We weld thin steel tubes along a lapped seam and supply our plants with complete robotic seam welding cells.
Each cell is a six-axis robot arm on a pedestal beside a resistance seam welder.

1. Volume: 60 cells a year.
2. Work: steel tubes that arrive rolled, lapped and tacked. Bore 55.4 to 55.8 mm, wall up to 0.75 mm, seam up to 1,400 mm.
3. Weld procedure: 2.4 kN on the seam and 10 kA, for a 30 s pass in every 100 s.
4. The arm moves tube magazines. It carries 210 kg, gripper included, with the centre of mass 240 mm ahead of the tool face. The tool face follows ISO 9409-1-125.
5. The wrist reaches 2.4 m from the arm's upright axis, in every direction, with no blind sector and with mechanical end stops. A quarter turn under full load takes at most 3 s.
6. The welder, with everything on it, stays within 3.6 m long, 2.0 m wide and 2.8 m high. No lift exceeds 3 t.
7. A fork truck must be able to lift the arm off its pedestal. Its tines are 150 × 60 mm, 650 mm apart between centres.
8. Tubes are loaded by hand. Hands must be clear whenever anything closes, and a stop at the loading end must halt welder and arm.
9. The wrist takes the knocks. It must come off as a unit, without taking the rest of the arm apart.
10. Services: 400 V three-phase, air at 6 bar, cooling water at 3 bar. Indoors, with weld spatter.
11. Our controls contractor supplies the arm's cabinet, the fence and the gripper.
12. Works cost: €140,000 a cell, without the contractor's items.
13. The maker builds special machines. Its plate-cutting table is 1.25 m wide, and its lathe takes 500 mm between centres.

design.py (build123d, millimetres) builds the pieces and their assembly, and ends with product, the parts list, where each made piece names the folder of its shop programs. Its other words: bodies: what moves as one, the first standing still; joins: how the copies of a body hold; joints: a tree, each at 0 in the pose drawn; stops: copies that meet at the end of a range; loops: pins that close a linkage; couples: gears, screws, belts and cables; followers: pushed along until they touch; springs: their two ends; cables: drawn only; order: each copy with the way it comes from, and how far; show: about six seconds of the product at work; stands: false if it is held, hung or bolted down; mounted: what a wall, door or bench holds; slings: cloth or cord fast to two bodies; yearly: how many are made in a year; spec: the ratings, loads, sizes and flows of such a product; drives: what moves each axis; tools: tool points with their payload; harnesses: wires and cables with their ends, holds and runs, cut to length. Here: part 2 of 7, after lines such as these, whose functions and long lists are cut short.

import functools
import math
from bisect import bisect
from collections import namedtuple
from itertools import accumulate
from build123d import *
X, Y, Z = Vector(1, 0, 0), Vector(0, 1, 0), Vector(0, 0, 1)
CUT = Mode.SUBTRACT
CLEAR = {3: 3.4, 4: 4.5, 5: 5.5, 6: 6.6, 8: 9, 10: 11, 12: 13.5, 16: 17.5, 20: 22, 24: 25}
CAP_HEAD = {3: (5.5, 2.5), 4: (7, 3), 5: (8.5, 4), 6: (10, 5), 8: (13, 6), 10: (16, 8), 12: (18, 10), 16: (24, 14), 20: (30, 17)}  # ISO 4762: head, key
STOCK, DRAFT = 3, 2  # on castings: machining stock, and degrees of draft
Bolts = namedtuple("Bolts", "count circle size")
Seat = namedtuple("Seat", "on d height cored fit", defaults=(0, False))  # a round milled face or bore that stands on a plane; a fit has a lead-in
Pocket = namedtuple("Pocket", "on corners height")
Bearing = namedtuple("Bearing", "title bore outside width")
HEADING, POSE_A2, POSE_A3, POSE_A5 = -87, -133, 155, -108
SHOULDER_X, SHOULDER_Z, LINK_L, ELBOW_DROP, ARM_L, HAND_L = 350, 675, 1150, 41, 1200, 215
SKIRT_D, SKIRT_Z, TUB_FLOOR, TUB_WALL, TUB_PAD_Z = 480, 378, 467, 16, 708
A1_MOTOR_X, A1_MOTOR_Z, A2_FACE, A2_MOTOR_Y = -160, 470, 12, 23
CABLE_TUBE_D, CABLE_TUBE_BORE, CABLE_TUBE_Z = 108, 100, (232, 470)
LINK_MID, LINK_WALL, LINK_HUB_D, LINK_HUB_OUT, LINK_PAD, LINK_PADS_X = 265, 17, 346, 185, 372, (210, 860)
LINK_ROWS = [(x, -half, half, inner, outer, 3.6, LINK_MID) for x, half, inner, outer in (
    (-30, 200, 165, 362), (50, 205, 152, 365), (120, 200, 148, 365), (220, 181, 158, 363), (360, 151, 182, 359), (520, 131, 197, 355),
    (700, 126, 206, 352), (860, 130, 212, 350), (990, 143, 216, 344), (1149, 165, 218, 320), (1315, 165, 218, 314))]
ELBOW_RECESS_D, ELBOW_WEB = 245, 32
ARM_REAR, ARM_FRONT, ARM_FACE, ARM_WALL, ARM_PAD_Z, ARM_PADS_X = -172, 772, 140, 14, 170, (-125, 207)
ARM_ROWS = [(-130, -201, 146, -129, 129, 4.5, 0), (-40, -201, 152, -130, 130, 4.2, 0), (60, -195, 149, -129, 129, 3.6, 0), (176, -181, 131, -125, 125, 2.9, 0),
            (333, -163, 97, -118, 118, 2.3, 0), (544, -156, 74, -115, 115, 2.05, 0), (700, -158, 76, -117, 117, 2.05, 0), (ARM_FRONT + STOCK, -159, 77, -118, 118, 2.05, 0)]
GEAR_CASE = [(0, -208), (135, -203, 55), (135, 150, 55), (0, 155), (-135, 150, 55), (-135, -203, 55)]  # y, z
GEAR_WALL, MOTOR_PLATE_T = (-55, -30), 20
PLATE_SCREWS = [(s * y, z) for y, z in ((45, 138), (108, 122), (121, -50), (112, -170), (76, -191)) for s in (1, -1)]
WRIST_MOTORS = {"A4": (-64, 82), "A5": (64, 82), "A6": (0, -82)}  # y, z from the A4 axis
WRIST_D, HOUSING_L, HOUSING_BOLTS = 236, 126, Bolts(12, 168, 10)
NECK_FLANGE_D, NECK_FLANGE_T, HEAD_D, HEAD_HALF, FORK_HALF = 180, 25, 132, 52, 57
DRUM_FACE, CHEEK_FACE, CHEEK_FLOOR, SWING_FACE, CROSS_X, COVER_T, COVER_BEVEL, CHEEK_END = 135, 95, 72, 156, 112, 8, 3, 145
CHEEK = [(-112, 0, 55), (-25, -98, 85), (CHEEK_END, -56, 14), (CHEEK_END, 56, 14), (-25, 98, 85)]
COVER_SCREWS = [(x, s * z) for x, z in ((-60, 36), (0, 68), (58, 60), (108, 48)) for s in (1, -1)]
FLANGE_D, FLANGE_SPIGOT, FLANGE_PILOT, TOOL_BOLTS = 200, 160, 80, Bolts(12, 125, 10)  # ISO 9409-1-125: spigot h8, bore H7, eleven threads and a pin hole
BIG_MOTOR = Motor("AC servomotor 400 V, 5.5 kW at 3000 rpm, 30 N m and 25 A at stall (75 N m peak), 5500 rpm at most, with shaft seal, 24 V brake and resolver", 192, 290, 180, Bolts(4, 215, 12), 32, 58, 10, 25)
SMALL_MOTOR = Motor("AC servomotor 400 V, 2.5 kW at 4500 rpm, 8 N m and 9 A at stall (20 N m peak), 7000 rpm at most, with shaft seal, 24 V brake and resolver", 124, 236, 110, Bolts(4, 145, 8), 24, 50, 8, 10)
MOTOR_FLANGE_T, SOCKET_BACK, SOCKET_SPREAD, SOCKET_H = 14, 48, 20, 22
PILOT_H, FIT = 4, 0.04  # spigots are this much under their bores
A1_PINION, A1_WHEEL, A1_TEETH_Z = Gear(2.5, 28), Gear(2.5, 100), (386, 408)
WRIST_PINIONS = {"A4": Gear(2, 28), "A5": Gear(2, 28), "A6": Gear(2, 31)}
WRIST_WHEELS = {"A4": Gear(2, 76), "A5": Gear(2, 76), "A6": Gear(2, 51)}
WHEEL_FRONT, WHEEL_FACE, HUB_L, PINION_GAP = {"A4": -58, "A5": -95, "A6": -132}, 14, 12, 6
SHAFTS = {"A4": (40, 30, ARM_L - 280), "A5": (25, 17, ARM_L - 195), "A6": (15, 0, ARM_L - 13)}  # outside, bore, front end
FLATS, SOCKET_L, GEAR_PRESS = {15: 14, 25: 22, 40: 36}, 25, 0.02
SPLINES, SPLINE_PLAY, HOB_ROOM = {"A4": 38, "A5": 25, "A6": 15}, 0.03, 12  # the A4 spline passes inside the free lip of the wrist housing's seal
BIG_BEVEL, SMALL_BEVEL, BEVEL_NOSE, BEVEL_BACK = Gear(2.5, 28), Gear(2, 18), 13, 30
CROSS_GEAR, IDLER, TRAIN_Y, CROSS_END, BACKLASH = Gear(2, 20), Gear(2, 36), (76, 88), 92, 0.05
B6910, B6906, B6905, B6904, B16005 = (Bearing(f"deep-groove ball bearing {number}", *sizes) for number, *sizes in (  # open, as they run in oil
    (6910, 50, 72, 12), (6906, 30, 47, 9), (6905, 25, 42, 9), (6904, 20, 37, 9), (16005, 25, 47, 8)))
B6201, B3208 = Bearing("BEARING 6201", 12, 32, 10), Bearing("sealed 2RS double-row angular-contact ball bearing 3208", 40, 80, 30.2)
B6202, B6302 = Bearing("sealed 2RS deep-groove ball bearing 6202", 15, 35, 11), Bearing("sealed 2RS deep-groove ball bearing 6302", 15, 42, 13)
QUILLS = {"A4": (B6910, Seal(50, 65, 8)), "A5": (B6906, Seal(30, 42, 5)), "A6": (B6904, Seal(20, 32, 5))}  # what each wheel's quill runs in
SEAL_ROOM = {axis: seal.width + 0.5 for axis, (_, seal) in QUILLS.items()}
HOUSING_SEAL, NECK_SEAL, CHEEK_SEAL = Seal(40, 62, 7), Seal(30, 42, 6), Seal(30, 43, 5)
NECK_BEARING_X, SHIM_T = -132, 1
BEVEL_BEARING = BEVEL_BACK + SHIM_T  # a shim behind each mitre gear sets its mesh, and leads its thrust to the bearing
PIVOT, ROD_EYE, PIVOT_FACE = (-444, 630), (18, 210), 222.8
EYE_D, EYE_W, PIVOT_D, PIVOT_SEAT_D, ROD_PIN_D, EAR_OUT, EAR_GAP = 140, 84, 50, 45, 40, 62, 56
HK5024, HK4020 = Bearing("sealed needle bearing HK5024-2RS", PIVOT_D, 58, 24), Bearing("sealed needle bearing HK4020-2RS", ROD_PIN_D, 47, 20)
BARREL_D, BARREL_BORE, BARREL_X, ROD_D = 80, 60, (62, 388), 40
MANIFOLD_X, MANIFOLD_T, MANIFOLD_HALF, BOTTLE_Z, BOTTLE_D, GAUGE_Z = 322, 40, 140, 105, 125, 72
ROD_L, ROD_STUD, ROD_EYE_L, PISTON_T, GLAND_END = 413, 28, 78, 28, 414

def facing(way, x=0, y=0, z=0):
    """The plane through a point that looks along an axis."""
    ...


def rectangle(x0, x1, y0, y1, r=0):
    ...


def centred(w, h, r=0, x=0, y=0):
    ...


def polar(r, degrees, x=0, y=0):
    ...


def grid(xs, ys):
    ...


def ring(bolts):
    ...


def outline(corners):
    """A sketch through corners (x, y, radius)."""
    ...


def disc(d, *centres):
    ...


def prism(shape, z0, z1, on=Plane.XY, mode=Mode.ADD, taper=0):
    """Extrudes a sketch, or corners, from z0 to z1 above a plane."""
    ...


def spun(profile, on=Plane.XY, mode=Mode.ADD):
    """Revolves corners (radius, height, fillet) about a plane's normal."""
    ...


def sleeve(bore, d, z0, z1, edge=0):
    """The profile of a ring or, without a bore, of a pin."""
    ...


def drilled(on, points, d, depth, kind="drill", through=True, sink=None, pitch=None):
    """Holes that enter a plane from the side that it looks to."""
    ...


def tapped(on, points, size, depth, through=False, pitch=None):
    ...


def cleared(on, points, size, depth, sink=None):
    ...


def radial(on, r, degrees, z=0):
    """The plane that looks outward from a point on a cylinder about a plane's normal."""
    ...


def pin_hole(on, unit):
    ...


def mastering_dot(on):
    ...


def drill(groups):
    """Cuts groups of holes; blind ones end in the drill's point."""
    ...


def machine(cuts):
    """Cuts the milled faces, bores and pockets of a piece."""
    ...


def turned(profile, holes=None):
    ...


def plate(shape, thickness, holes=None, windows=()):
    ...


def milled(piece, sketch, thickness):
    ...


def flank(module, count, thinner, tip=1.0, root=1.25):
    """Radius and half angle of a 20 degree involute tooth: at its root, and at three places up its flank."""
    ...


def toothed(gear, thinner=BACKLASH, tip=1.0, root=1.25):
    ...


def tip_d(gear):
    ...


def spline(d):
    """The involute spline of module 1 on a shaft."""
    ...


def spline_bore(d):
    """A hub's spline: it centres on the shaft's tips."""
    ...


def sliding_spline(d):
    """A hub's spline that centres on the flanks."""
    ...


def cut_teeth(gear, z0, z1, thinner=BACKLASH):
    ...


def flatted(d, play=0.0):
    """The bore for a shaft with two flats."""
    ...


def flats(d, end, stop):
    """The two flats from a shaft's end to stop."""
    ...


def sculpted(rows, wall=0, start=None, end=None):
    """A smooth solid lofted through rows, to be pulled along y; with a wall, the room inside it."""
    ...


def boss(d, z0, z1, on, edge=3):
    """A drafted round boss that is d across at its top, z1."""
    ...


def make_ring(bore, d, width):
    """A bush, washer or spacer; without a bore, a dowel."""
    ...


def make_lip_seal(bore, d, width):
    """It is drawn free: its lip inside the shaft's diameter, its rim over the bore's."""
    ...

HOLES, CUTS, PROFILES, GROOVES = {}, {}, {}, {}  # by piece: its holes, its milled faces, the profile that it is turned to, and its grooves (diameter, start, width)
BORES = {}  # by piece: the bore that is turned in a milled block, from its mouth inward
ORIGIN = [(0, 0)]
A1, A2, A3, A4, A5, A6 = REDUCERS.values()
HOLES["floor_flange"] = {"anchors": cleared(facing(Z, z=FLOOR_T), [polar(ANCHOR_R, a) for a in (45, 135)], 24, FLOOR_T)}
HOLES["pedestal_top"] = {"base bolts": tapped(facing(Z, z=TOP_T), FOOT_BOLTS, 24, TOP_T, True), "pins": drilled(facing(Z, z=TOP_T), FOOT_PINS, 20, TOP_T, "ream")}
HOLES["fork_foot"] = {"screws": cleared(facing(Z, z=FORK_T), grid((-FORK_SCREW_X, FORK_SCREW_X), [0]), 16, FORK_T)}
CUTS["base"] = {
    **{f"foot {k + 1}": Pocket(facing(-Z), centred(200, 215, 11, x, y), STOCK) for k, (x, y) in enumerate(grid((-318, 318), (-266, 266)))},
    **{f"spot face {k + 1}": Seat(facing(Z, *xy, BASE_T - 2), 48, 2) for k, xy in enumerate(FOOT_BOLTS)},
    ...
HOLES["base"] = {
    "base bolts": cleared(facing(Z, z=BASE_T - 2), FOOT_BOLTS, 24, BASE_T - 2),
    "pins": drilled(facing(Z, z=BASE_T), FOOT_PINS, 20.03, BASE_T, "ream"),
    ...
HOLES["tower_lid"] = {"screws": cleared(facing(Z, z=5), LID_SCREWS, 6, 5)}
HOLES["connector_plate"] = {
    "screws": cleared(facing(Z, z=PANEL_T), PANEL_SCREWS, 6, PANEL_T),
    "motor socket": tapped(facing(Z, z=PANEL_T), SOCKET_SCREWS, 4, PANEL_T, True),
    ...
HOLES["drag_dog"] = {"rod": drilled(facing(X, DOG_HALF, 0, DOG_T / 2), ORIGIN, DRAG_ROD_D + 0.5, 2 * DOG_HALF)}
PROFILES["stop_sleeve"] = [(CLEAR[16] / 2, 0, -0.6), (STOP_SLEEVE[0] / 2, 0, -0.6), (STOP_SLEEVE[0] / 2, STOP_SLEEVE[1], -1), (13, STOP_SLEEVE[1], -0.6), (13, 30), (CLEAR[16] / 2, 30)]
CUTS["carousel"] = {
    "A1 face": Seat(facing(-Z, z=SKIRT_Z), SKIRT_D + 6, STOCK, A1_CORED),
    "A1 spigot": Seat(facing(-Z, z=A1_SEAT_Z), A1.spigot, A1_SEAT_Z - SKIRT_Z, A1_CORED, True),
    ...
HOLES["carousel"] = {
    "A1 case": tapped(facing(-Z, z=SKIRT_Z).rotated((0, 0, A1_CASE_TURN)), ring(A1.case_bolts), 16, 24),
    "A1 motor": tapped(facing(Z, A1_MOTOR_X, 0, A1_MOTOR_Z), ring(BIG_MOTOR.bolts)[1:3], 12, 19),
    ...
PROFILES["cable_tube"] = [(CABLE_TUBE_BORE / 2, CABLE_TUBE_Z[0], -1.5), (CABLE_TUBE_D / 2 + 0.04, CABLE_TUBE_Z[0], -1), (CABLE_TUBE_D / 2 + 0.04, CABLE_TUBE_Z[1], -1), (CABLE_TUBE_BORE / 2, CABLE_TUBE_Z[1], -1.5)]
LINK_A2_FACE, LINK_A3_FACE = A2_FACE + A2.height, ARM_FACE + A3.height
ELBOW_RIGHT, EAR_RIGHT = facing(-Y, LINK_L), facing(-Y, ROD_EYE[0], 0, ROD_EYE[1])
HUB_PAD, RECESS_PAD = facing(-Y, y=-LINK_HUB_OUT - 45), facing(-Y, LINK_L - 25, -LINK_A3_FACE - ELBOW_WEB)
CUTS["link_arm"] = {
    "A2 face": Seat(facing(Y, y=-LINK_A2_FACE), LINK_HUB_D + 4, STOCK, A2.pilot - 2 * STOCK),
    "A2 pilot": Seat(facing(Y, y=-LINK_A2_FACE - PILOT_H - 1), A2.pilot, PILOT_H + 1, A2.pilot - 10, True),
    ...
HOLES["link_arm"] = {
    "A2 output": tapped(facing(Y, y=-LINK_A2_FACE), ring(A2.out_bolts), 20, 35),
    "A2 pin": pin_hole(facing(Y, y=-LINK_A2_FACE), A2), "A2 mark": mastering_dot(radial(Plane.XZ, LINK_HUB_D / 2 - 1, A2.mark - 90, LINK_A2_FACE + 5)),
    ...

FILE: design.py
@functools.cache
def link_hub():
    """The shoulder hub with its two stop lugs and the pad for a clamp."""
    with BuildPart() as hub:
        spun([(0, 150), (42, 150, 12), (A2.pilot / 2 - STOCK, LINK_A2_FACE - STOCK), (LINK_HUB_D / 2 - 2, LINK_A2_FACE - STOCK), (LINK_HUB_D / 2 + 1, LINK_HUB_OUT - 8, 36), (0, LINK_HUB_OUT + 8)], Plane.XZ)
        prism([(*polar(160, 5), 4), (*polar(240, 14), 5), (*polar(240, 21), 5), (*polar(160, 30), 4)], 180, LINK_A2_FACE + 3, Plane.XZ, taper=DRAFT)
        prism([(160, 100), (204, 100, 6), (204, 30, 4), (244, 30, 6), (244, 105, 30), (160, 160)], 0, 40, Plane(Plane.XZ.location * Rot(Z=-86) * Rot(X=90)).offset(-40))
        prism(centred(44, 110, 10), -45, 0, HUB_PAD, taper=DRAFT)
    return hub.part


@functools.cache
def link_ears():
    return turned([(0, -EAR_OUT), (53, -EAR_OUT, 8), (56, 0), (53, EAR_OUT, 8), (0, EAR_OUT)]).moved(EAR_RIGHT.offset(LINK_MID).location)


@functools.cache
def link_arm_outside():
    with BuildPart() as link:
        add(sculpted(LINK_ROWS, end=(165, "barrel")))
        prism(disc(370, (-95, -28)) + outline(rectangle(-60, -2, -230, -150)), 100, 400, Plane.XZ, CUT)
        for way in (1, -1):
            spun([(0, way * EAR_OUT), (43, way * EAR_OUT), (60, way * 130), (0, way * 130)], EAR_RIGHT.offset(LINK_MID), CUT)
        add(link_ears())
        add(link_hub())
        boss(250, LINK_MID, LINK_A3_FACE - STOCK, ELBOW_RIGHT, 0)
        spun([(0, LINK_A3_FACE + ELBOW_WEB + STOCK), (ELBOW_RECESS_D / 2 - 5, LINK_A3_FACE + ELBOW_WEB + STOCK, 6), (ELBOW_RECESS_D / 2 + 2, 360), (0, 360)], ELBOW_RIGHT, CUT)
        prism([(*polar(r, turn, LINK_L), 8) for r, turn in ((182, 166), (234, 166), (234, 184), (182, 184))], 224, 168, Plane.XZ, taper=DRAFT)  # meets the A3 buffers
        for x in LINK_PADS_X:
            prism(centred(48, 140, 14, x), 330, LINK_PAD + STOCK, Plane.XZ, taper=DRAFT)
    return link.part


@functools.cache
def link_arm_room():
    with BuildPart() as room:
        add(sculpted([(-60, *LINK_ROWS[0][1:]), *LINK_ROWS[1:-2], (1110, -160, 160, 218, 326, 3.6, LINK_MID)], LINK_WALL))
        prism(disc(ELBOW_RECESS_D + 2 * LINK_WALL), 150, 400, ELBOW_RIGHT, CUT)
        prism(rectangle(-345, -250, -50, 50, 24), 985, LINK_L - 80, Plane.YZ)  # the cable set's way out into the elbow recess
        prism(rectangle(-320, -250, -50, 50, 24), 940, 985, Plane.YZ)
        add([link_hub(), link_ears()], mode=CUT)
        spun([(94, 80), (153, 80), (152, 168, 20), (96, 168, 14)], Plane.XZ)
        prism([(-70, 125), (60, 140, 30), (130, 240), (130, 290), (-70, 290)], LINK_MID - EAR_GAP / 2, LINK_MID + EAR_GAP / 2, Plane.XZ)
    return room.part


def make_link_arm():
    with BuildPart() as link:
        add(link_arm_outside())
        add(link_arm_room(), mode=CUT)
        machine(CUTS["link_arm"])
        drill(HOLES["link_arm"])
    return link.part


# ---------------------------------------------------------------- forearm: x runs forward from A3
def on_a4(way, x):
    return facing(way, x, 0, -ELBOW_DROP)


A3_BUFFERS = [Plane(Plane.XZ.location * Rot(0, 0, turn) * facing(way, 208, 0, 182).location) for turn, way in ((-11, -Y), (36, Y))]
CARRIER_SCREWS = grid(ARM_PADS_X, (-22, 22))
A3_FILLER, A3_DRAIN = (radial(Plane.XZ, A3.flange / 2 + 2, turn, ARM_FACE - A3.spigot_h - 1) for turn in (90, -90))
CUTS["forearm"] = {
    "A3 face": Seat(facing(-Y, y=-ARM_FACE), A3.flange + 8, STOCK, 60),
    "A3 spigot": Seat(facing(-Y, y=A3.spigot_h + 2 - ARM_FACE), A3.spigot, A3.spigot_h + 2, 60, True),
    "A3 seal": Seat(facing(-Y, y=A3.spigot_h + 10 - ARM_FACE), 68, 8, 58, True),
    "motor face": Seat(facing(Y, y=ARM_FACE), 274, STOCK, 60),
    "motor spigot": Seat(facing(Y, y=ARM_FACE - 5), BIG_MOTOR.spigot, 5, 60, True),
    **{f"pad {k + 1}": Seat(facing(Z, x, 0, ARM_PAD_Z), 84, STOCK) for k, x in enumerate(ARM_PADS_X)},
    "rear face": Pocket(facing(-X, ARM_REAR), rectangle(-140, 140, -160, 213, 11), STOCK),
    "bearing seat": Seat(on_a4(-X, GEAR_WALL[0] + B6910.width), B6910.outside, B6910.width, 54, True),
    "seal seat": Seat(on_a4(-X, GEAR_WALL[0] + B6910.width + SEAL_ROOM["A4"]), QUILLS["A4"][1].outside, SEAL_ROOM["A4"], 54, True),
    "wrist face": Seat(on_a4(X, ARM_FRONT), WRIST_D + 10, STOCK, 130),
    "wrist pilot": Seat(on_a4(X, ARM_FRONT - PILOT_H - 1), 140, PILOT_H + 1, 130, True)}
HOLES["forearm"] = {
    "A3 case": tapped(facing(-Y, y=-ARM_FACE), ring(A3.case_bolts), 12, 23),
    "A3 motor": tapped(facing(Y, y=ARM_FACE), ring(BIG_MOTOR.bolts), 12, 23),
    "oil plug": tapped(A3_FILLER, ORIGIN, 12, 15, True, 1.5), "oil way": drilled(A3_FILLER, ORIGIN, 10.5, 38, through=False),
    "drain plug": tapped(A3_DRAIN, ORIGIN, 12, 15, True, 1.5), "drain": drilled(A3_DRAIN, ORIGIN, 10.5, 38, through=False),
    "pinion pins": drilled(on_a4(-X, GEAR_WALL[0]), [(y, -z) for y, z in (WRIST_MOTORS["A4"], WRIST_MOTORS["A5"])], B6201.bore, GEAR_WALL[1] - GEAR_WALL[0], "ream"),
    "carrier": tapped(facing(Z, z=ARM_PAD_Z), CARRIER_SCREWS, 10, 22),
    "motor plate": tapped(facing(-X, ARM_REAR), [(y, -z) for y, z in PLATE_SCREWS], 8, 22),
    "plate pins": drilled(facing(-X, ARM_REAR), grid((-121, 121), [110]), 8, 12, "ream", False),
    "wrist": tapped(on_a4(X, ARM_FRONT), ring(HOUSING_BOLTS), 10, 23),
    "lower buffer": tapped(A3_BUFFERS[0], ORIGIN, 8, 16), "upper buffer": tapped(A3_BUFFERS[1], ORIGIN, 8, 16)}
MOTOR_CENTRES = [(y, z - ELBOW_DROP) for y, z in WRIST_MOTORS.values()]
PLATE_BACK = facing(Z, z=MOTOR_PLATE_T)
CUTS["motor_plate"] = {
    **{f"pinion hole {k + 1}": Seat(facing(Z, *at), 78, MOTOR_PLATE_T) for k, at in enumerate(MOTOR_CENTRES)},
    **{f"motor spigot {k + 1}": Seat(facing(Z, *at, MOTOR_PLATE_T - 5), SMALL_MOTOR.spigot, 5, 78, True) for k, at in enumerate(MOTOR_CENTRES)},
    "tail bearing": Seat(facing(-Z, 0, -ELBOW_DROP, B6905.width + 0.2), B6905.outside, B6905.width + 0.2, 0, True),
    "tail recess": Seat(facing(-Z, 0, -ELBOW_DROP, B6905.width + 1.2), B6905.outside - 6, 1)}
HOLES["motor_plate"] = {
    "screws": cleared(PLATE_BACK, PLATE_SCREWS, 8, MOTOR_PLATE_T, (15, 9)),
    "pins": drilled(PLATE_BACK, grid((-121, 121), [-110]), 8.03, MOTOR_PLATE_T, "ream"),
    "motors": tapped(PLATE_BACK, [(y + u, z + v) for y, z in MOTOR_CENTRES for u, v in ring(SMALL_MOTOR.bolts)], 8, MOTOR_PLATE_T, True),
    "oil plugs": tapped(PLATE_BACK, [(-88, -60), (88, -140)], 12, MOTOR_PLATE_T, True, 1.5)}


@functools.cache
def forearm_outside():
    with BuildPart() as arm:
        add(sculpted(ARM_ROWS))
        prism(GEAR_CASE, ARM_REAR - STOCK, -70, Plane.YZ)
        boss(A3.flange + 2, 0, ARM_FACE + STOCK, facing(-Y), 0)
        spun([(0, 0), (A3.flange / 2 + 6, 0), (160, 100, 60), (134, ARM_FACE + STOCK), (0, ARM_FACE + STOCK)], facing(Y))
        for x in ARM_PADS_X:
            prism(centred(28, 74, 12, x), 90, ARM_PAD_Z + STOCK)
        prism([(*polar(189, -11), 4), (*polar(228, -11), 6), (*polar(230, 12), 100), (*polar(228, 36), 6), (*polar(189, 36), 4), (*polar(196, 12), 100)], 45, 204, Plane.XZ)  # carries the A3 buffers
    return arm.part


@functools.cache
def forearm_room():
    with BuildPart() as room:
        add(sculpted(ARM_ROWS, ARM_WALL))
        prism([(GEAR_WALL[1], -106, 8), (180, -106), (220, -130), (ARM_FRONT - 32, -130), (ARM_FRONT - 32, 130), (220, 130), (180, 106), (GEAR_WALL[1], 106, 8)], -250, 250, mode=Mode.INTERSECT)
        prism(disc(272) & outline(rectangle(GEAR_WALL[1], 140, -140, 126)), -106, 106, Plane.XZ)
        prism(rectangle(-107, 107, -176, 122, 42), ARM_REAR - 40, GEAR_WALL[0], Plane.YZ)
        prism(disc(54), GEAR_WALL[0], GEAR_WALL[1] + 10, on_a4(X, 0))
        prism(disc(130), ARM_FRONT - 40, ARM_FRONT + 40, on_a4(X, 0))
        prism(disc(58), -ARM_FACE - 30, ARM_FACE + 30, Plane.XZ)
    return room.part


def make_forearm():
    with BuildPart() as arm:
        add(forearm_outside())
        add(forearm_room(), mode=CUT)
        machine(CUTS["forearm"])
        drill(HOLES["forearm"])
    return arm.part


def make_motor_plate():
    with BuildPart() as piece:
        prism(GEAR_CASE, 0, MOTOR_PLATE_T)
        machine(CUTS["motor_plate"])
        drill(HOLES["motor_plate"])
    return piece.part


# ---------------------------------------------------------------- wrist: neck and swing frame have their origin at its centre
NECK_REAR = ARM_FRONT + HOUSING_L + A4.height - ARM_L
HOUSING_SEAL_Z = 12
PROFILES["wrist_housing"] = [(25, -PILOT_H, -0.6), (70 - FIT / 2, -PILOT_H, -0.6), (70 - FIT / 2, 0), (WRIST_D / 2, 0, -1), (WRIST_D / 2, HOUSING_L, -1),
                             (A4.spigot / 2, HOUSING_L, -0.6), (A4.spigot / 2, 20), (HOUSING_SEAL.outside / 2, 20, -0.6), (HOUSING_SEAL.outside / 2, HOUSING_SEAL_Z), (25, HOUSING_SEAL_Z)]
HOLES["wrist_housing"] = {"screws": cleared(facing(Z, z=20), ring(HOUSING_BOLTS), 10, 20), "A4 case": tapped(facing(Z, z=HOUSING_L), ring(A4.case_bolts), 10, 23),
                          **{plug: tapped(radial(Plane.XY, WRIST_D / 2, turn, 70), ORIGIN, 12, 22, True, 1.5) for plug, turn in (("oil plug", 0), ("drain plug", -90))}}
CUTS["wrist_neck"] = {
    "A4 face": Seat(facing(-X, NECK_REAR), NECK_FLANGE_D + 6, STOCK, 74),
    "A4 pilot": Seat(facing(-X, NECK_REAR + PILOT_H + 1), A4.pilot, PILOT_H + 1, 74, True),
    "pinion bearing": Seat(facing(-X, NECK_BEARING_X), B3208.outside, NECK_BEARING_X - NECK_REAR - PILOT_H - 1, 74, True),
    "A5 face": Seat(facing(Y, y=HEAD_HALF), HEAD_D + 4, STOCK, 84),
    "A5 pilot": Seat(facing(Y, y=HEAD_HALF - PILOT_H - 1), A5.pilot, PILOT_H + 1, 84, True),
    "cheek face": Seat(facing(-Y, y=-HEAD_HALF), HEAD_D + 4, STOCK),
    "shaft bearing": Seat(facing(-Y, y=-BEVEL_BACK), B6302.outside, HEAD_HALF - BEVEL_BACK, 0, True)}
HOLES["wrist_neck"] = {
    "A4 output": cleared(facing(X, NECK_REAR + NECK_FLANGE_T), ring(A4.out_bolts), 10, NECK_FLANGE_T),
    "A5 output": tapped(facing(Y, y=HEAD_HALF), ring(A5.out_bolts), 10, 16),
    "A4 pin": pin_hole(facing(-X, NECK_REAR), A4), "A4 mark": mastering_dot(radial(Plane.YZ, NECK_FLANGE_D / 2, A4.mark, NECK_REAR + 5)),
    "A5 pin": pin_hole(facing(Y, y=HEAD_HALF), A5), "A5 mark": mastering_dot(facing(-Y, -100, -49.5))}
TRAIN_POCKET = [(CROSS_X / 2 + side * x, side * z, r) for side in (1, -1) for x, z, r in ((85, 12, 12), (62, 39, 12), (0, 43, 40), (-62, 39, 12), (-85, 12, 12))]
CROSS_BEARING, RETAINER_T, RETAINER_SCREWS = CHEEK_FLOOR - B16005.width, 3, grid([0], (-30, 30))
A6_PORTS = {plug: radial(Plane.YZ, A6.flange / 2, turn, SWING_FACE - A6.spigot_h - 6) for plug, turn in (("oil plug", 135), ("drain plug", -135))}
A6_PINS = [polar(A6.case_bolts.circle / 2, turn) for turn in (45, -45)]
CUTS["swing_frame"] = {
    "A5 face": Seat(facing(Y, y=DRUM_FACE), WRIST_D + 30, STOCK, A5.nose - 2 * STOCK),
    "A5 bore": Seat(facing(Y, y=FORK_HALF - 1), A5.nose, DRUM_FACE - FORK_HALF + 1, A5.nose - 2 * STOCK, True),
    "cover face": Pocket(facing(-Y, y=-CHEEK_FACE), rectangle(-104, SWING_FACE + 13, -96, 96, 11), STOCK),
    "gear pocket": Pocket(facing(-Y, y=-CHEEK_FLOOR), TRAIN_POCKET, CHEEK_FACE - CHEEK_FLOOR),
    **{f"outer bearing {k + 1}": Seat(facing(-Y, x, -CROSS_BEARING), B16005.outside, B16005.width, 0, True) for k, x in enumerate((0, CROSS_X))},
    "shaft way": Seat(facing(-Y, y=1 - FORK_HALF), CHEEK_SEAL.outside, CROSS_BEARING - FORK_HALF + 1, 0, True),
    "inner bearing": Seat(facing(-Y, CROSS_X, -24), B6302.outside, CROSS_BEARING - 24, 0, True),
    "A6 face": Seat(facing(X, SWING_FACE), 230, STOCK),
    "A6 spigot": Seat(facing(X, SWING_FACE - A6.spigot_h - 1), A6.spigot, A6.spigot_h + 1, 0, True),
    "bevel pocket": Pocket(facing(X, CROSS_X - 22), rectangle(-BEVEL_BEARING, 24, -22, 22, 9), SWING_FACE - A6.spigot_h - 1 - CROSS_X + 22)}
HOLES["swing_frame"] = {
    "A5 case": tapped(facing(Y, y=DRUM_FACE), ring(A5.case_bolts), 8, 18),
    "cover": tapped(facing(-Y, y=-CHEEK_FACE), COVER_SCREWS, 6, 13),
    "idler pin": drilled(facing(-Y, y=-CHEEK_FLOOR), [(CROSS_X / 2, 0)], 12, CHEEK_FLOOR - FORK_HALF, "ream"),
    "A6 case": tapped(facing(X, SWING_FACE), ring(A6.case_bolts), 8, 19), "A6 pins": drilled(facing(X, SWING_FACE), A6_PINS, 8, 9, "ream", False),
    "retainers": tapped(facing(-Y, y=-CHEEK_FLOOR), [(x, z) for x in (0, CROSS_X) for _, z in RETAINER_SCREWS], 5, 10.5),
    "mark": mastering_dot(facing(-X, -94, -FORK_HALF - 5)),
    **{f"way of the {plug}": drilled(port, ORIGIN, 7, 68) for plug, port in A6_PORTS.items()}, **{plug: tapped(port, ORIGIN, 8, 13, True, 1) for plug, port in A6_PORTS.items()}}
HOLES["bearing_retainer"] = {"screws": cleared(facing(Z, z=RETAINER_T), RETAINER_SCREWS, 5, RETAINER_T)}
HOLES["gear_cover"] = {"screws": cleared(facing(Z, z=COVER_T), COVER_SCREWS, 6, COVER_T, (12, 3))}
PROFILES["drum_cover"] = [(0, 0), (WRIST_D / 2, 0, -1), (WRIST_D / 2, 10, -2), (98, 10), (97, 28, -5), (0, 28)]
CUTS["drum_cover"] = {"spigot": Seat(facing(-Z, z=18), A5.spigot, 18, 0, True)}
HOLES["drum_cover"] = {"screws": cleared(facing(Z, z=10), ring(A5.case_bolts), 8, 10), "oil plug": tapped(facing(Z, z=28), grid((-75, 75), [0]), 12, 10, True, 1.5)}
FLANGE_T = HAND_L - SWING_FACE - A6.height
PROFILES["tool_flange"] = [(A6.pilot / 2, 0, -0.6), (FLANGE_D / 2, 0, -1), (FLANGE_D / 2, FLANGE_T - 8, -1), (FLANGE_SPIGOT / 2, FLANGE_T - 8), (FLANGE_SPIGOT / 2, FLANGE_T, -1),
                           (FLANGE_PILOT / 2, FLANGE_T, -1), (FLANGE_PILOT / 2, FLANGE_T - 8), (A6.pilot / 2, FLANGE_T - 8)]
TOOL_HOLES = [polar(TOOL_BOLTS.circle / 2, 90 + k * 360 / TOOL_BOLTS.count) for k in range(TOOL_BOLTS.count)]
HOLES["tool_flange"] = {"screws": cleared(facing(Z, z=FLANGE_T), ring(A6.out_bolts), 8, FLANGE_T, (15, 9)),
                        "tool threads": tapped(facing(Z, z=FLANGE_T), TOOL_HOLES[1:], 10, FLANGE_T, True),
                        "tool pin": drilled(facing(Z, z=FLANGE_T), TOOL_HOLES[:1], 10, FLANGE_T, "ream"),
                        "reducer pin": drilled(facing(Z, z=FLANGE_T - 8), [(A6.pin.r, 0)], A6.pin.d, FLANGE_T - 8, "ream"),
                        "mark": mastering_dot(radial(Plane.XY, FLANGE_D / 2, A6.mark, 4))}


def make_wrist_housing():
    return turned(PROFILES["wrist_housing"], HOLES["wrist_housing"])


@functools.cache
def wrist_neck_outside():
    with BuildPart() as neck:
        front = NECK_REAR + NECK_FLANGE_T
        spun([(0, NECK_REAR - STOCK), (NECK_FLANGE_D / 2, NECK_REAR - STOCK), (NECK_FLANGE_D / 2, front, 3), (57, front, 6), (49, -100, 300), (49, -20), (0, -20)], Plane.YZ)
        spun([(0, -HEAD_HALF - STOCK), (HEAD_D / 2 - 1, -HEAD_HALF - STOCK), (HEAD_D / 2 + 1, 0), (HEAD_D / 2 - 1, HEAD_HALF + STOCK), (0, HEAD_HALF + STOCK)], facing(Y))
    return neck.part


@functools.cache
def wrist_neck_room():
    with BuildPart() as room:
        prism(disc(76), NECK_REAR - 40, 0, Plane.YZ)
        spun([(0, -40), (42, -40, 4), (42, HEAD_HALF + 30), (0, HEAD_HALF + 30)], facing(Y))
        spun([(0, BEVEL_BEARING + 1), (26, BEVEL_BEARING + 1, 2), (29, 42), (0, 42)], facing(-Y), CUT)  # the boss round the cross shaft's bearing
    return room.part


def make_wrist_neck():
    with BuildPart() as neck:
        add(wrist_neck_outside())
        add(wrist_neck_room(), mode=CUT)
        machine(CUTS["wrist_neck"])
        drill(HOLES["wrist_neck"])
    return neck.part


@functools.cache
def swing_frame_outside():
    with BuildPart() as frame:
        front = SWING_FACE + STOCK
        boss(WRIST_D - 2, FORK_HALF, DRUM_FACE + STOCK, facing(Y), 0)
        loft([facing(Y, y=y) * outline([(20, -back), (x, -half, r), (x, half, r), (20, back)]) for y, x, back, half, r in (
            (FORK_HALF, front - 1, 116, 88, 12), (100, front - 12, 113, 64, 20), (DRUM_FACE - 2, 104, 108, 50, 20))], ruled=True)
        prism(CHEEK, CHEEK_FACE + STOCK, FORK_HALF, Plane.XZ)
        spun([(0, 60), (72, 60), (76, 100, 30), (A6.flange / 2, 128, 6), (A6.flange / 2, front), (0, front)], Plane.YZ)
        prism([(0, -130), (160, -130), (77, -11.5), (77, 11.5), (160, 130), (0, 130)], -FORK_HALF, FORK_HALF, Plane.XZ, CUT)  # the neck swings here
        prism(rectangle(100, 160, -60, 60), CHEEK_FACE + STOCK, 110, Plane.XZ, CUT)
    return frame.part


@functools.cache
def swing_frame_room():
    with BuildPart() as room:
        prism(disc(A5.nose - 2 * STOCK), FORK_HALF - 2, DRUM_FACE + 30, facing(Y))
        prism([(98, -16, 4), (128, -48, 4), (165, -48), (165, 48), (128, 48, 4), (98, 16, 4)], -34, 28, Plane.XZ)
        prism([(60, -58), (104, -58, 10), (122, 0, 60), (104, 58, 10), (60, 58)], -FORK_HALF - 8, -98, Plane.XZ)
        prism(disc(20, (CROSS_X, 0)), 0, CHEEK_FACE, Plane.XZ)
        prism(rectangle(-20, CROSS_X + 20, -18, 18, 16), CHEEK_FLOOR + STOCK, CHEEK_FACE + 20, Plane.XZ)
    return room.part


def make_swing_frame():
    with BuildPart() as frame:
        add(swing_frame_outside())
        add(swing_frame_room(), mode=CUT)
        machine(CUTS["swing_frame"])
        drill(HOLES["swing_frame"])
    return frame.part


def make_bearing_retainer():
    return plate([(0, -41, 6), (36, 0, 26), (0, 41, 6), (-36, 0, 26)], RETAINER_T, HOLES["bearing_retainer"], [disc(B16005.outside - 5)])


def make_gear_cover():
    with BuildPart() as cover:
        prism([(min(x, CHEEK_END - 1), y, r) for x, y, r in CHEEK], 0, COVER_T)
        chamfer(cover.edges().group_by(Axis.Z)[-1], COVER_BEVEL)
        drill(HOLES["gear_cover"])
    return cover.part


def make_drum_cover():
    with BuildPart() as cover:
        spun(PROFILES["drum_cover"])
        machine(CUTS["drum_cover"])
        drill(HOLES["drum_cover"])
    return cover.part


def make_tool_flange():
    return turned(PROFILES["tool_flange"], HOLES["tool_flange"])


# ---------------------------------------------------------------- gears and shafts
Pinion = namedtuple("Pinion", "gear motor start end")  # its teeth, measured from the motor's flange
MOTOR_FACE = ARM_REAR - MOTOR_PLATE_T
PINIONS = {"a1_pinion": Pinion(A1_PINION, BIG_MOTOR, A1_MOTOR_Z - A1_TEETH_Z[1] - 1, A1_MOTOR_Z - A1_TEETH_Z[0]),
           **{f"{axis.lower()}_pinion": Pinion(gear, SMALL_MOTOR, WHEEL_FRONT[axis] - WHEEL_FACE - 1 - MOTOR_FACE, WHEEL_FRONT[axis] + 1 - MOTOR_FACE) for axis, gear in WRIST_PINIONS.items()}}
KEY_RISE, KEYWAY, HUB_WALL = 3, 3.3, 10
PINION_END = GEAR_WALL[0] - 2 - MOTOR_FACE  # the two long pinions end in a bearing, on a pin in the forearm's wall
for piece, (gear, motor, start, end) in PINIONS.items():
    bore, hub = motor.shaft / 2 + 0.005, motor.shaft / 2 + HUB_WALL
    outboard = [(hub, end), (hub, PINION_END, -0.6)] * (end < PINION_END) + [(B6201.outside / 2, PINION_END, -0.5), (B6201.outside / 2, PINION_END - B6201.width), (bore, PINION_END - B6201.width)]
    PROFILES[piece] = [(bore, PINION_GAP, -0.6), (hub, PINION_GAP, -0.6), (hub, start), (tip_d(gear) / 2, start), (tip_d(gear) / 2, end),
                       *(outboard if piece in ("a4_pinion", "a5_pinion") else [(bore, end, -0.6)])]
    HOLES[piece] = {"set screw": tapped(facing(-X, -hub, 0, 25), ORIGIN, 6, HUB_WALL + 1, True)}
# The wheels stay in the forearm. Each one's quill runs in a bearing and a lip seal, in the forearm's wall or in the wheel before it, and a bearing in the motor plate ends the stack.
# So the oil reaches neither the splines nor the gaps between the shafts. Two M8 threads jack each wheel out.
NESTED, WHEEL_L, TAIL_BORE, SPLINE_SPANS = {"A4": "A5", "A5": "A6"}, WHEEL_FACE + HUB_L, 16, {}
TAIL_Z = WHEEL_FRONT["A6"] - ARM_REAR
for axis, gear in WRIST_WHEELS.items():
    size, bore, shoulder = QUILLS[axis][0], SPLINES[axis] / 2 - 2, WHEEL_FRONT[axis] - GEAR_WALL[0] if axis == "A4" else -1
    r, nose = size.bore / 2, shoulder - size.width - SEAL_ROOM[axis] - 0.5
    if axis in NESTED:
        (inner, seal), seat = QUILLS[NESTED[axis]], WHEEL_L + 1
        hub, floor = inner.outside / 2 + 5.5, seat - SEAL_ROOM[NESTED[axis]]
        back = [(hub, seat + inner.width, -0.6), (inner.outside / 2, seat + inner.width, -0.4), (inner.outside / 2, seat), (seal.outside / 2, seat, -0.4), (seal.outside / 2, floor)]
    else:
        hub, floor, end = B6905.bore / 2 + 2, WHEEL_FACE + 2.5, TAIL_Z + B6905.width
        back = [(hub, TAIL_Z), (B6905.bore / 2, TAIL_Z), (B6905.bore / 2, end, -0.6), (TAIL_BORE / 2, end, -0.6), (TAIL_BORE / 2, floor)]
    SPLINE_SPANS[axis] = (nose, floor)
    PROFILES[f"{axis.lower()}_wheel"] = [(bore, floor), (bore, nose, -1), (r - 0.9, nose), (r, nose + 2.5), (r, shoulder), (r + 2, shoulder), (r + 2, 0),
                                         (tip_d(gear) / 2, 0), (tip_d(gear) / 2, WHEEL_FACE), (hub, WHEEL_FACE), *back]
    HOLES[f"{axis.lower()}_wheel"] = {"jacking threads": tapped(facing(Z, z=WHEEL_FACE), grid((-hub - 16, hub + 16), [0]), 8, WHEEL_FACE, True)}
r, flat = B16005.bore / 2, (FLATS[B16005.bore] + FIT) / 2
PROFILES["cross_gear"] = [(flat, TRAIN_Y[0]), (r + FIT / 2, TRAIN_Y[0]), (r + FIT / 2, CHEEK_FLOOR, -0.5), (r + 3, CHEEK_FLOOR), (r + 3, TRAIN_Y[0]),
                          (tip_d(CROSS_GEAR) / 2, TRAIN_Y[0]), (tip_d(CROSS_GEAR) / 2, TRAIN_Y[1]), (flat, TRAIN_Y[1])]
SEAL_LAND = BEVEL_BEARING + B6302.width + 1
PROFILES["cross_shaft"] = [(0, BEVEL_NOSE), (B6302.bore / 2, BEVEL_NOSE, -0.5), (B6302.bore / 2, BEVEL_BEARING + B6302.width), (10, BEVEL_BEARING + B6302.width), (10, SEAL_LAND),
                           (NECK_SEAL.bore / 2, SEAL_LAND, -0.3), (NECK_SEAL.bore / 2, CROSS_BEARING - 2), (r + 1.6, CROSS_BEARING), (r, CROSS_BEARING), (r, CROSS_END, -0.5), (0, CROSS_END)]
GROOVES["cross_shaft"] = [(23.9, TRAIN_Y[1], 1.3)]  # for a DIN 471 circlip
IDLER_BEARING = TRAIN_Y[1] - B6201.width
PROFILES["idler"] = [(14, TRAIN_Y[0]), (tip_d(IDLER) / 2, TRAIN_Y[0]), (tip_d(IDLER) / 2, TRAIN_Y[1]), (B6201.outside / 2, TRAIN_Y[1], -0.5), (B6201.outside / 2, IDLER_BEARING), (14, IDLER_BEARING)]
PROFILES["bearing_spacer"] = sleeve(70, B3208.outside - 0.4, B3208.width - NECK_BEARING_X, -NECK_REAR - PILOT_H - 0.1, 0.5)  # leads the A5 pinion's thrust to the A4 reducer
CUTS["cross_shaft"] = flats(B6302.bore, BEVEL_NOSE, BEVEL_BEARING) | flats(B16005.bore, CROSS_END, TRAIN_Y[0])
# The shafts are too long for the lathe, so each spline is cut on a short end. That is laser-welded on, its seam is dressed flush, and the shaft is straightened
SHAFT_TEETH, SPLINE_SHANK = {}, 25
for (axis, (d, bore, front)), socket in zip(SHAFTS.items(), (SOCKET_L, SOCKET_L, BEVEL_BEARING - BEVEL_NOSE)):
    (nose, floor), tip = SPLINE_SPANS[axis], SPLINES[axis] / 2
    rear, start, waist = WHEEL_FRONT[axis] - floor + 2.5, WHEEL_FRONT[axis] - nose + 8, tip - 2.4
    SHAFT_TEETH[axis], shank = (rear, start), start + HOB_ROOM + 10
    seam = shank + SPLINE_SHANK
    # The hob runs out in a waist, and a cone of under 20 degrees leads a seal's lip from there onto the shaft.
    PROFILES[f"{axis.lower()}_spline"] = [(bore / 2, rear), (tip - 1, rear), (tip, rear + 2.5), (tip, start - 6), (waist, start), (waist, start + HOB_ROOM), (d / 2, shank), (d / 2, seam), (bore / 2, seam)]
    PROFILES[f"{axis.lower()}_shaft"] = sleeve(bore, d, seam, front)
    CUTS[f"{axis.lower()}_shaft"] = flats(d, front, front - socket)
# Greased steadies carry each inner shaft in the tube round it. The three shafts then whirl as one, at 4500 rpm; A4 and A5 reach 2420 rpm, A6 3400.
STEADIES_X, STEADY_L = {"A5": (250, 600), "A6": (250, 600, 920)}, 20
for piece, axis, tube in (("a5_steady", "A5", "A4"), ("shaft_steady", "A6", "A5")):
    PROFILES[piece] = sleeve(SHAFTS[axis][0] + 0.04, SHAFTS[tube][1] - 0.2, 0, STEADY_L, 0.3)


def pinion(piece):
    gear, motor, start, end = PINIONS[piece]
    with BuildPart() as part:
        spun(PROFILES[piece])
        cut_teeth(gear, start, end)
        prism(rectangle(0, motor.shaft / 2 + KEYWAY, -motor.key / 2, motor.key / 2), 0, PINION_END, mode=CUT)  # DIN 6885 keyway
        drill(HOLES[piece])
    return part.part

def wheel(axis):
    with BuildPart() as part:
        spun(PROFILES[f"{axis.lower()}_wheel"])
        cut_teeth(WRIST_WHEELS[axis], 0, WHEEL_FACE)
        prism(sliding_spline(SPLINES[axis]), *SPLINE_SPANS[axis], mode=CUT)
        drill(HOLES[f"{axis.lower()}_wheel"])
    return part.part


def shaft(piece):
    with BuildPart() as part:
        add(grooved(piece))
        machine(CUTS[piece])
    return part.part


def spline_end(axis):
    with BuildPart() as part:
        spun(PROFILES[f"{axis.lower()}_spline"])
        cut_teeth(spline(SPLINES[axis]), *SHAFT_TEETH[axis], SPLINE_PLAY)
    return part.part


def make_a1_pinion():
    return pinion("a1_pinion")


def make_a4_pinion():
    return pinion("a4_pinion")


def make_a5_pinion():
    return pinion("a5_pinion")


def make_a6_pinion():
    return pinion("a6_pinion")


def make_a4_wheel():
    return wheel("A4")


def make_a5_wheel():
    return wheel("A5")


def make_a6_wheel():
    return wheel("A6")


def make_a4_shaft():
    return shaft("a4_shaft")


def make_a4_spline():
    return spline_end("A4")


def make_a5_shaft():
    return shaft("a5_shaft")


def make_a5_spline():
    return spline_end("A5")


def make_a6_shaft():
    return shaft("a6_shaft")


def make_a6_spline():
    return spline_end("A6")


def make_cup_plug():
    """DIN 443, set with retaining compound."""
    r = TAIL_BORE / 2 + 0.04
    return turned([(r - 1, 0), (r, 0), (r, 5, 1.5), (0, 5), (0, 4), (r - 1, 4)])


def make_a5_steady():
    return turned(PROFILES["a5_steady"])


def make_shaft_steady():
    return turned(PROFILES["shaft_steady"])


def cut_grooves(piece):
    for d, start, width in GROOVES.get(piece, []):
        spun(sleeve(d, d + 20, start, start + width), mode=CUT)


def grooved(piece):
    with BuildPart() as part:
        spun(PROFILES[piece])
        cut_grooves(piece)
        drill(HOLES.get(piece, {}))
    return part.part


def make_bearing_spacer():
    return turned(PROFILES["bearing_spacer"])


def make_cross_shaft():
    return shaft("cross_shaft")


def make_cross_gear():
    with BuildPart() as part:
        spun(PROFILES["cross_gear"])
        cut_teeth(CROSS_GEAR, *TRAIN_Y)
        prism(flatted(B16005.bore, FIT), *TRAIN_Y, mode=CUT)
    return part.part


def make_idler():
    with BuildPart() as part:
        spun(PROFILES["idler"])
        cut_teeth(IDLER, *TRAIN_Y)
    return part.part


def mitre_teeth(gear, nose):
    """The toothed cone of a mitre gear whose apex is the origin."""
    pitch, lean = gear.module * gear.teeth / 2, math.sqrt(0.5)
    steps = flank(gear.module, gear.teeth / lean, 0.25)
    cone = [(r * lean / (2 * pitch - r * lean), half / lean) for r, half in (steps[0], steps[2], steps[3])]  # radius over height, half angle
    tooth = [(slope, -half) for slope, half in cone] + cone[::-1]
    loft([Plane.XY.offset(z) * outline([polar(slope * z, k * 360 / gear.teeth + half) for k in range(gear.teeth) for slope, half in tooth]) for z in (nose, pitch + 4)], ruled=True)
    spun([(0, nose), (2 * pitch - nose, nose), (pitch - 4, pitch + 4), (0, pitch + 4)], mode=Mode.INTERSECT)


@functools.cache
def make_small_bevel():
    with BuildPart() as bevel:
        mitre_teeth(SMALL_BEVEL, BEVEL_NOSE)
        prism(disc(24), 20, BEVEL_BACK)
        prism(flatted(B6302.bore, -GEAR_PRESS), BEVEL_NOSE, BEVEL_BACK, mode=CUT)
    return bevel.part


def make_bevel_wheel():
    with BuildPart() as bevel:
        mitre_teeth(BIG_BEVEL, 25)
        prism(disc(40), 38, 47)
        prism(spline_bore(25), 25, 47, mode=CUT)
    return bevel.part


def make_bevel_pinion():
    socket, shoulder = ARM_L - SHAFTS["A5"][2], BEVEL_BEARING + B6202.width
    with BuildPart() as bevel:
        mitre_teeth(BIG_BEVEL, 25)
        spun([(0, 38), (24, 38), (24, -NECK_BEARING_X), (20, -NECK_BEARING_X), (20, socket + SOCKET_L, -1), (0, socket + SOCKET_L)])
        spun([(0, 25), (B6202.outside / 2, 25), (B6202.outside / 2, shoulder), (15, shoulder), (15, shoulder + 2), (10, shoulder + 2), (10, socket), (0, socket)], mode=CUT)
        prism(flatted(SHAFTS["A5"][0], -GEAR_PRESS), socket, socket + SOCKET_L, mode=CUT)
    return bevel.part


# ---------------------------------------------------------------- servomotors: the flange on z = 0, the shaft along +z
def motor_sockets(motor):
    """The threads and mouths of the power and resolver sockets."""
    return [(size, Vector(motor.side / 2 + SOCKET_H, side * SOCKET_SPREAD, SOCKET_BACK - motor.length)) for side, size in ((1, 40 if motor is BIG_MOTOR else 23), (-1, 23))]


@functools.cache
def make_motor_case(motor):
    half, back = motor.side / 2, -motor.length
    notch = motor.bolts.circle / math.sqrt(8) - motor.bolts.size
    corner = [(half, notch - 4), (half - 4, notch), (notch, notch, motor.bolts.size), (notch, half - 4), (notch - 4, half)]
    fluted = [(*polar(math.hypot(x, y), math.degrees(math.atan2(y, x)) + 90 * k), *r) for k in range(4) for x, y, *r in corner]
    with BuildPart() as case:
        prism(centred(motor.side, motor.side, -0.06 * motor.side), -MOTOR_FLANGE_T, 0)
        prism(fluted, back + 24, -MOTOR_FLANGE_T)
        for seam in (0.16, 0.55):
            prism(disc(2 * motor.side) - outline(centred(motor.side - 3, motor.side - 3)), back * seam - 2, back * seam, mode=CUT)
        spun([(0, back), (0.8 * half, back, 6), (0.85 * half, back + 24), (0, back + 24)])
        spun([(0, 0), (motor.spigot / 2 - FIT / 2, 0), (motor.spigot / 2 - FIT / 2, PILOT_H, -0.6), (0, PILOT_H)])
        for size, mouth in motor_sockets(motor):
            spun([(0, -SOCKET_H), (size / 2 + 2.5, -SOCKET_H), (size / 2 + 2.5, -13), (size / 2, -13), (size / 2, 0), (0, 0)], facing(X, *mouth))
        spun([(0, back + 6), (0.5 * half, back + 6), (0.5 * half, back + 30), (0.84 * half, back + 30), (0.84 * half, -20), (motor.shaft / 2 + 0.05, -20),
              (motor.shaft / 2 + 0.05, PILOT_H), (0, PILOT_H)], mode=CUT)
        prism(disc(CLEAR[motor.bolts.size], *ring(motor.bolts)), -MOTOR_FLANGE_T, 0, mode=CUT)
    return case.part


def make_motor_stator(motor):
    return turned(sleeve(0.5 * motor.side + 1, 0.84 * motor.side, -0.62 * motor.length, -30))


def make_motor_brake(motor):
    return turned(sleeve(motor.shaft + 0.1, 0.84 * motor.side, 36 - motor.length, -0.68 * motor.length))


def make_motor_resolver(motor):
    return turned(sleeve(motor.shaft + 0.6, 0.5 * motor.side, 8 - motor.length, 28 - motor.length))


def make_motor_rotor(motor):
    with BuildPart() as rotor:
        spun(sleeve(0, motor.shaft, 8 - motor.length, motor.reach, 1))
        prism(disc(0.5 * motor.side), -0.6 * motor.length, -36)
        prism(rectangle(0, motor.shaft / 2 + KEY_RISE, -motor.key / 2, motor.key / 2), 12, motor.reach - 4)
    return rotor.part


# ---------------------------------------------------------------- reducers: the case's seat on z = 0, the output toward +z
def reducer_rings(unit):
    """Section of the two main bearings, and where they and the output seal begin."""
    size = round(unit.height / 7)
    return size, (2, unit.height - 14 - size), unit.height - 11


def output_holes(unit):
    size = unit.out_bolts.size
    if unit.through:
        return cleared(facing(-Z, z=1 - unit.spigot_h), ring(unit.out_bolts), size, unit.height + unit.spigot_h - 1, (CAP_HEAD[size][0] + 2, size + 2))
    return tapped(facing(Z, z=unit.height), ring(unit.out_bolts), size, 2.2 * size)


def case_holes(unit):
    return cleared(facing(Z, z=unit.flange_h), ring(unit.case_bolts), unit.case_bolts.size, unit.flange_h)


def make_reducer_case(unit):
    inside, spigot, nose = unit.carrier / 2 + 0.1, unit.spigot / 2 - FIT / 2, unit.nose / 2 - FIT / 2
    with BuildPart() as case:
        spun([(inside, -unit.spigot_h), (spigot, -unit.spigot_h, -0.6), (spigot, 0), (unit.flange / 2, 0, -1), (unit.flange / 2, unit.flange_h, -1),
              (nose, unit.flange_h), (nose, unit.height - 5, -1), (inside, unit.height - 5)])
        drill({"case": case_holes(unit)})
        if unit.mark:  # the mastering line
            prism([(unit.flange / 2 - 1.5, 0), (unit.flange, 0), (unit.flange, unit.height), (nose - 1.5, unit.height), (nose - 1.5, unit.flange_h - 1.5), (unit.flange / 2 - 1.5, unit.flange_h - 1.5)],
                  -0.5, 0.5, Plane.XZ.rotated((0, 0, unit.mark)), CUT)
        if unit is A5:  # an end shield carries the input's journal
            prism(disc(unit.spigot - 4) - disc(20.1) - disc(20, *ring(unit.out_bolts)), -unit.spigot_h - 5, -unit.spigot_h, Plane.XY.rotated((0, 0, POSE_A5)))
        if unit is A6:
            drill({"pins": drilled(facing(-Z), A6_PINS, 8 + FIT, 9)})
        if unit is A1:  # notches between the screws
            count = unit.case_bolts.count
            for k in range(count):
                prism(centred(40, 36, 8, unit.flange / 2), unit.flange_h - 38, unit.flange_h, Plane.XY.rotated((0, 0, k * 360 / count)), CUT)
    return case.part


def make_reducer_carrier(unit):
    size, bearings, seal = reducer_rings(unit)
    with BuildPart() as carrier:
        spun([(unit.bore / 2, 1 - unit.spigot_h), (unit.carrier / 2, 1 - unit.spigot_h), (unit.carrier / 2, unit.height, -0.6), (unit.pilot / 2 - FIT / 2, unit.height),
              (unit.pilot / 2 - FIT / 2, unit.height + PILOT_H, -0.6), (unit.bore / 2, unit.height + PILOT_H)])
        for start in bearings:
            spun(sleeve(unit.carrier - size - 0.1, unit.carrier + 1, start - 0.05, start + size + 0.05), mode=CUT)
        spun(sleeve(unit.carrier - 10, unit.carrier + 1, seal - 0.5, seal + 6.5), mode=CUT)
        prism(disc(unit.bore + 6.1), unit.height - 24.05, unit.height - 13.95, mode=CUT)
        if unit in (A4, A5):
            prism(disc(unit.bore + 10), unit.height - 13, unit.height + PILOT_H, mode=CUT)
        drill({"output": output_holes(unit), "pin": drilled(facing(Z, z=unit.height), [(unit.pin.r, 0)], unit.pin.d + FIT, unit.pin.length / 2 + 1)})
    return carrier.part


def make_reducer_bearing(unit):
    size = reducer_rings(unit)[0]
    return make_ring(unit.carrier - size, unit.carrier + 0.2, size)


def make_reducer_seal(unit):
    return make_lip_seal(unit.carrier - 10, unit.carrier + 0.2, 6)


def make_reducer_input(unit):
    d, end = unit.bore - 0.1, unit.height - 8
    with BuildPart() as part:
        spun(sleeve(d - 4, unit.bore + 6, unit.height - 24, unit.height - 14))  # the sun gear
        if unit is A1:  # the centre gear, round the cable tube
            spun(sleeve(CABLE_TUBE_D + 4, d, SKIRT_Z - A1_TEETH_Z[0], end))
            prism(toothed(A1_WHEEL) - disc(CABLE_TUBE_D + 4), SKIRT_Z - A1_TEETH_Z[1], SKIRT_Z - A1_TEETH_Z[0])
        elif unit in (A2, A3):  # keyed on the motor's shaft
            flange, motor = -(A2_FACE + A2_MOTOR_Y) if unit is A2 else -2 * ARM_FACE, BIG_MOTOR
            prism(disc(32), flange + PINION_GAP, end)
            prism(disc(d), flange + PINION_GAP, flange + motor.reach + 10)
            prism(disc(d), -unit.spigot_h - 14, end)
            prism(disc(motor.shaft), flange, flange + motor.reach, mode=CUT)
            prism(rectangle(0, motor.shaft / 2 + KEYWAY, -motor.key / 2, motor.key / 2), flange, flange + motor.reach, mode=CUT)
        elif unit is A4:  # takes the outer shaft
            floor = SHAFTS["A4"][2] - ARM_FRONT - HOUSING_L
            spun(sleeve(30, d, floor - SOCKET_L, end))
            prism(flatted(SHAFTS["A4"][0], -GEAR_PRESS), floor - SOCKET_L, floor, mode=CUT)
        elif unit is A5:  # its stub carries the bevel wheel
            prism(disc(d), 0, unit.height + HEAD_HALF - 47)
            prism(disc(20), -unit.spigot_h - 5, 0)
            prism(toothed(spline(25)), unit.height + HEAD_HALF - 47, unit.height + HEAD_HALF - 25)
        else:
            prism(disc(d), CROSS_X + BEVEL_BACK - SWING_FACE, end)
            prism(flatted(B6302.bore), CROSS_X + BEVEL_NOSE - SWING_FACE, CROSS_X + BEVEL_BACK - SWING_FACE)
    return part.part


# ---------------------------------------------------------------- counterbalance
PORT_X, GLAND_X, CAP_BOLTS, BUSH_WALL = MANIFOLD_X + MANIFOLD_T / 2, MANIFOLD_X + MANIFOLD_T + 6, Bolts(4, 30, 8), 5
JOURNAL_L, PISTON_SEAL_Z = 2 * (LINK_MID - PIVOT_FACE), -21
O_RING_BORE, O_RING_CORD, O_RING_ROOM, O_RING_GROOVE = 62, 2.5, 1.9, 3.3
MANIFOLD_BORE, MANIFOLD_PRESS, MANIFOLD_RING, MANIFOLD_RINGS_X = 78, 0.04, 74, (PORT_X - 12, PORT_X + 12)
GLAND_BUSH = Bearing("PTFE-lined guide bush 40 x 44 x 15", ROD_D, 44, 15)
PROFILES["pivot_pin"] = [(0, -55), (PIVOT_SEAT_D / 2 + 0.025, -55, -1), (PIVOT_SEAT_D / 2 + 0.025, 0), (PIVOT_D / 2, 0, -0.6), (PIVOT_D / 2, JOURNAL_L, -1), (0, JOURNAL_L)]
HOLES["pivot_pin"] = {"cap": tapped(facing(Z, z=JOURNAL_L), ring(CAP_BOLTS), 8, 16)}
HOLES["pivot_cap"] = {"screws": cleared(facing(Z, z=8), ring(CAP_BOLTS), 8, 8)}
PROFILES["rod_pin"] = [(0, -2 * EAR_OUT), (ROD_PIN_D / 2 - 0.01, -2 * EAR_OUT, -1), (ROD_PIN_D / 2 - 0.01, 0), (39, 0), (39, 8, -1), (0, 8)]
HOLES["rod_pin"] = {"screws": cleared(facing(Z, z=8), grid((-31, 31), [0]), 8, 8)}
PROFILES["balancer_barrel"] = [(BARREL_BORE / 2, BARREL_X[0]), (BARREL_D / 2, BARREL_X[0]), (BARREL_D / 2, MANIFOLD_X), ((MANIFOLD_BORE + MANIFOLD_PRESS) / 2, MANIFOLD_X),
                               ((MANIFOLD_BORE + MANIFOLD_PRESS) / 2, GLAND_X - 4, -0.6), (38, GLAND_X - 4), (38, BARREL_X[1], -1.5),
                               *[(O_RING_BORE / 2 + O_RING_CORD, BARREL_X[1] - depth) for depth in (0, O_RING_ROOM)], (BARREL_BORE / 2, BARREL_X[1] - O_RING_ROOM, -1)]
HOLES["balancer_barrel"] = {"oil ports": drilled(facing(Y, 0, BARREL_D / 2, PORT_X), ORIGIN, 8, BARREL_D), "vent": tapped(facing(Y, 0, BARREL_D / 2, BARREL_X[0] + 5), ORIGIN, 5, 11, True)}
PROFILES["balancer_gland"] = [(38, GLAND_X, -1), (48, GLAND_X, -1), (48, GLAND_END - 12, -3), (32, GLAND_END - 12), (32, GLAND_END, -1), (GLAND_BUSH.outside / 2, GLAND_END, -0.5),
                              (GLAND_BUSH.outside / 2, GLAND_END - GLAND_BUSH.width), (ROD_D / 2 + 0.15, GLAND_END - GLAND_BUSH.width),
                              (ROD_D / 2 + 0.15, BARREL_X[1] + 8), (25, BARREL_X[1] + 8), (25, BARREL_X[1]), (38, BARREL_X[1])]
PROFILES["balancer_rod"] = [(0, -ROD_STUD), (12, -ROD_STUD, -1.5), (12, 0), (ROD_D / 2, 0, -1), (ROD_D / 2, ROD_L, -1), (12, ROD_L), (12, ROD_L + ROD_STUD, -1.5), (0, ROD_L + ROD_STUD)]
PROFILES["balancer_piston"] = [(0, -PISTON_T), (BARREL_BORE / 2 - 0.05, -PISTON_T, -1), (BARREL_BORE / 2 - 0.05, -8, -1), (24, -8), (24, 0, -1), (0, 0)]
GROOVES["balancer_piston"] = [(52, PISTON_SEAL_Z, 6)]
HOLES["balancer_piston"] = {"rod": tapped(Plane.XY, ORIGIN, 24, PISTON_T, True, 2)}
Thread = namedtuple("Thread", "male d pitch start end")
THREADS = {"balancer_barrel": [Thread(True, 76, 2, BARREL_X[1], GLAND_X)], "balancer_gland": [Thread(False, 76, 2, GLAND_X, BARREL_X[1] - 3)],
           "balancer_rod": [Thread(True, 24, 2, -ROD_STUD, -4), Thread(True, 24, 2, ROD_L + ROD_STUD, ROD_L + 4)]}
GROOVES["balancer_rod"], GROOVES["balancer_barrel"] = [(21, -4, 4), (21, ROD_L, 4)], [(73, GLAND_X - 4, 4)]  # thread reliefs
GROOVES["balancer_barrel"] += [(MANIFOLD_RING, x - O_RING_GROOVE / 2, O_RING_GROOVE) for x in MANIFOLD_RINGS_X]
CUTS["balancer_eye"] = {"bearings": Seat(Plane.XY, HK5024.outside, EYE_W, 0, True)}
HOLES["balancer_eye"] = {"nipple": tapped(facing(-X, -EYE_D / 2, 0, EYE_W / 2), ORIGIN, 8, 8, True, 1), "grease way": drilled(facing(-X, -EYE_D / 2, 0, EYE_W / 2), ORIGIN, 7, EYE_D / 2 - 25)}
ROD_EYE_W = EAR_GAP - 6
CUTS["rod_eye"] = {"bearings": Seat(Plane.XY, HK4020.outside, ROD_EYE_W, 0, True)}
HOLES["rod_eye"] = {"rod": tapped(facing(-X, -ROD_EYE_L, 0, ROD_EYE_W / 2), ORIGIN, 24, 32, pitch=2), "nipple": tapped(facing(X, 41, 0, ROD_EYE_W / 2), ORIGIN, 8, 18, True, 1)}
RUN_OUT = 1.5
CUTS["manifold"] = {"rough bore": Seat(Plane.XY, MANIFOLD_BORE - 2, MANIFOLD_T), "run-out": Seat(facing(-Z, z=RUN_OUT), MANIFOLD_BORE + 3, RUN_OUT, MANIFOLD_BORE - 2)}
# The galleries open in a relief that is wider than the O-rings, which pass under them free; ramps of about 20 degrees lead the rings in and out
r, middle = MANIFOLD_BORE / 2, MANIFOLD_T / 2
BORES["manifold"] = [(r + 0.7, MANIFOLD_T), (r, MANIFOLD_T - 2), (r, middle + 8.5), (r + 1, middle + 5.7), (r + 1, middle - 5.7), (r, middle - 8.5), (r, RUN_OUT)]
MANIFOLD_ENDS = [facing(way, 0, way.Y * MANIFOLD_HALF, MANIFOLD_T / 2) for way in (Y, -Y)]
HOLES["manifold"] = {
    **{f"gallery {k + 1}": drilled(end, ORIGIN, 10.5, MANIFOLD_HALF - MANIFOLD_BORE / 2 + 2) for k, end in enumerate(MANIFOLD_ENDS)},
    **{f"plug {k + 1}": tapped(end, ORIGIN, 12, 15, True, 1.5) for k, end in enumerate(MANIFOLD_ENDS)},
    "accumulators": tapped(facing(Z, z=MANIFOLD_T), grid([0], (-BOTTLE_Z, BOTTLE_Z)), 18, 15, pitch=1.5),
    "gauge and valve": tapped(facing(-X, -25, 0, MANIFOLD_T / 2), grid((GAUGE_Z, -GAUGE_Z), [0]), 12, 18, pitch=1.5)}


def make_balancer_eye():
    side = [(BARREL_X[0], 44, 3), (28, EYE_D / 2, 68), (-EYE_D / 2, EYE_D / 2, 68)]
    return milled("balancer_eye", side + [(x, -y, r) for x, y, r in side[::-1]], EYE_W)


def make_rod_eye():
    return milled("rod_eye", [(-ROD_EYE_L, -24, 3), (-45, -24, 20), (-17, -41, 40), (41, -41, 40), (41, 41, 40), (-17, 41, 40), (-45, 24, 20), (-ROD_EYE_L, 24, 3)], ROD_EYE_W)


def make_manifold():
    side = [(25, -MANIFOLD_HALF, 5), (25, -52, 12), (54, -23, 40), (54, 23, 40), (25, 52, 12), (25, MANIFOLD_HALF, 5)]
    return milled("manifold", side + [(-x, -y, r) for x, y, r in side], MANIFOLD_T)


def make_balancer_barrel():
    return grooved("balancer_barrel")


def make_balancer_gland():
    return turned(PROFILES["balancer_gland"])


def make_balancer_rod():
    return grooved("balancer_rod")


def make_balancer_piston():
    return grooved("balancer_piston")


def make_pivot_pin():
    return turned(PROFILES["pivot_pin"], HOLES["pivot_pin"])


def make_pivot_cap():
    return plate(disc(84), 8, HOLES["pivot_cap"])


def make_rod_pin():
    return turned(PROFILES["rod_pin"], HOLES["rod_pin"])
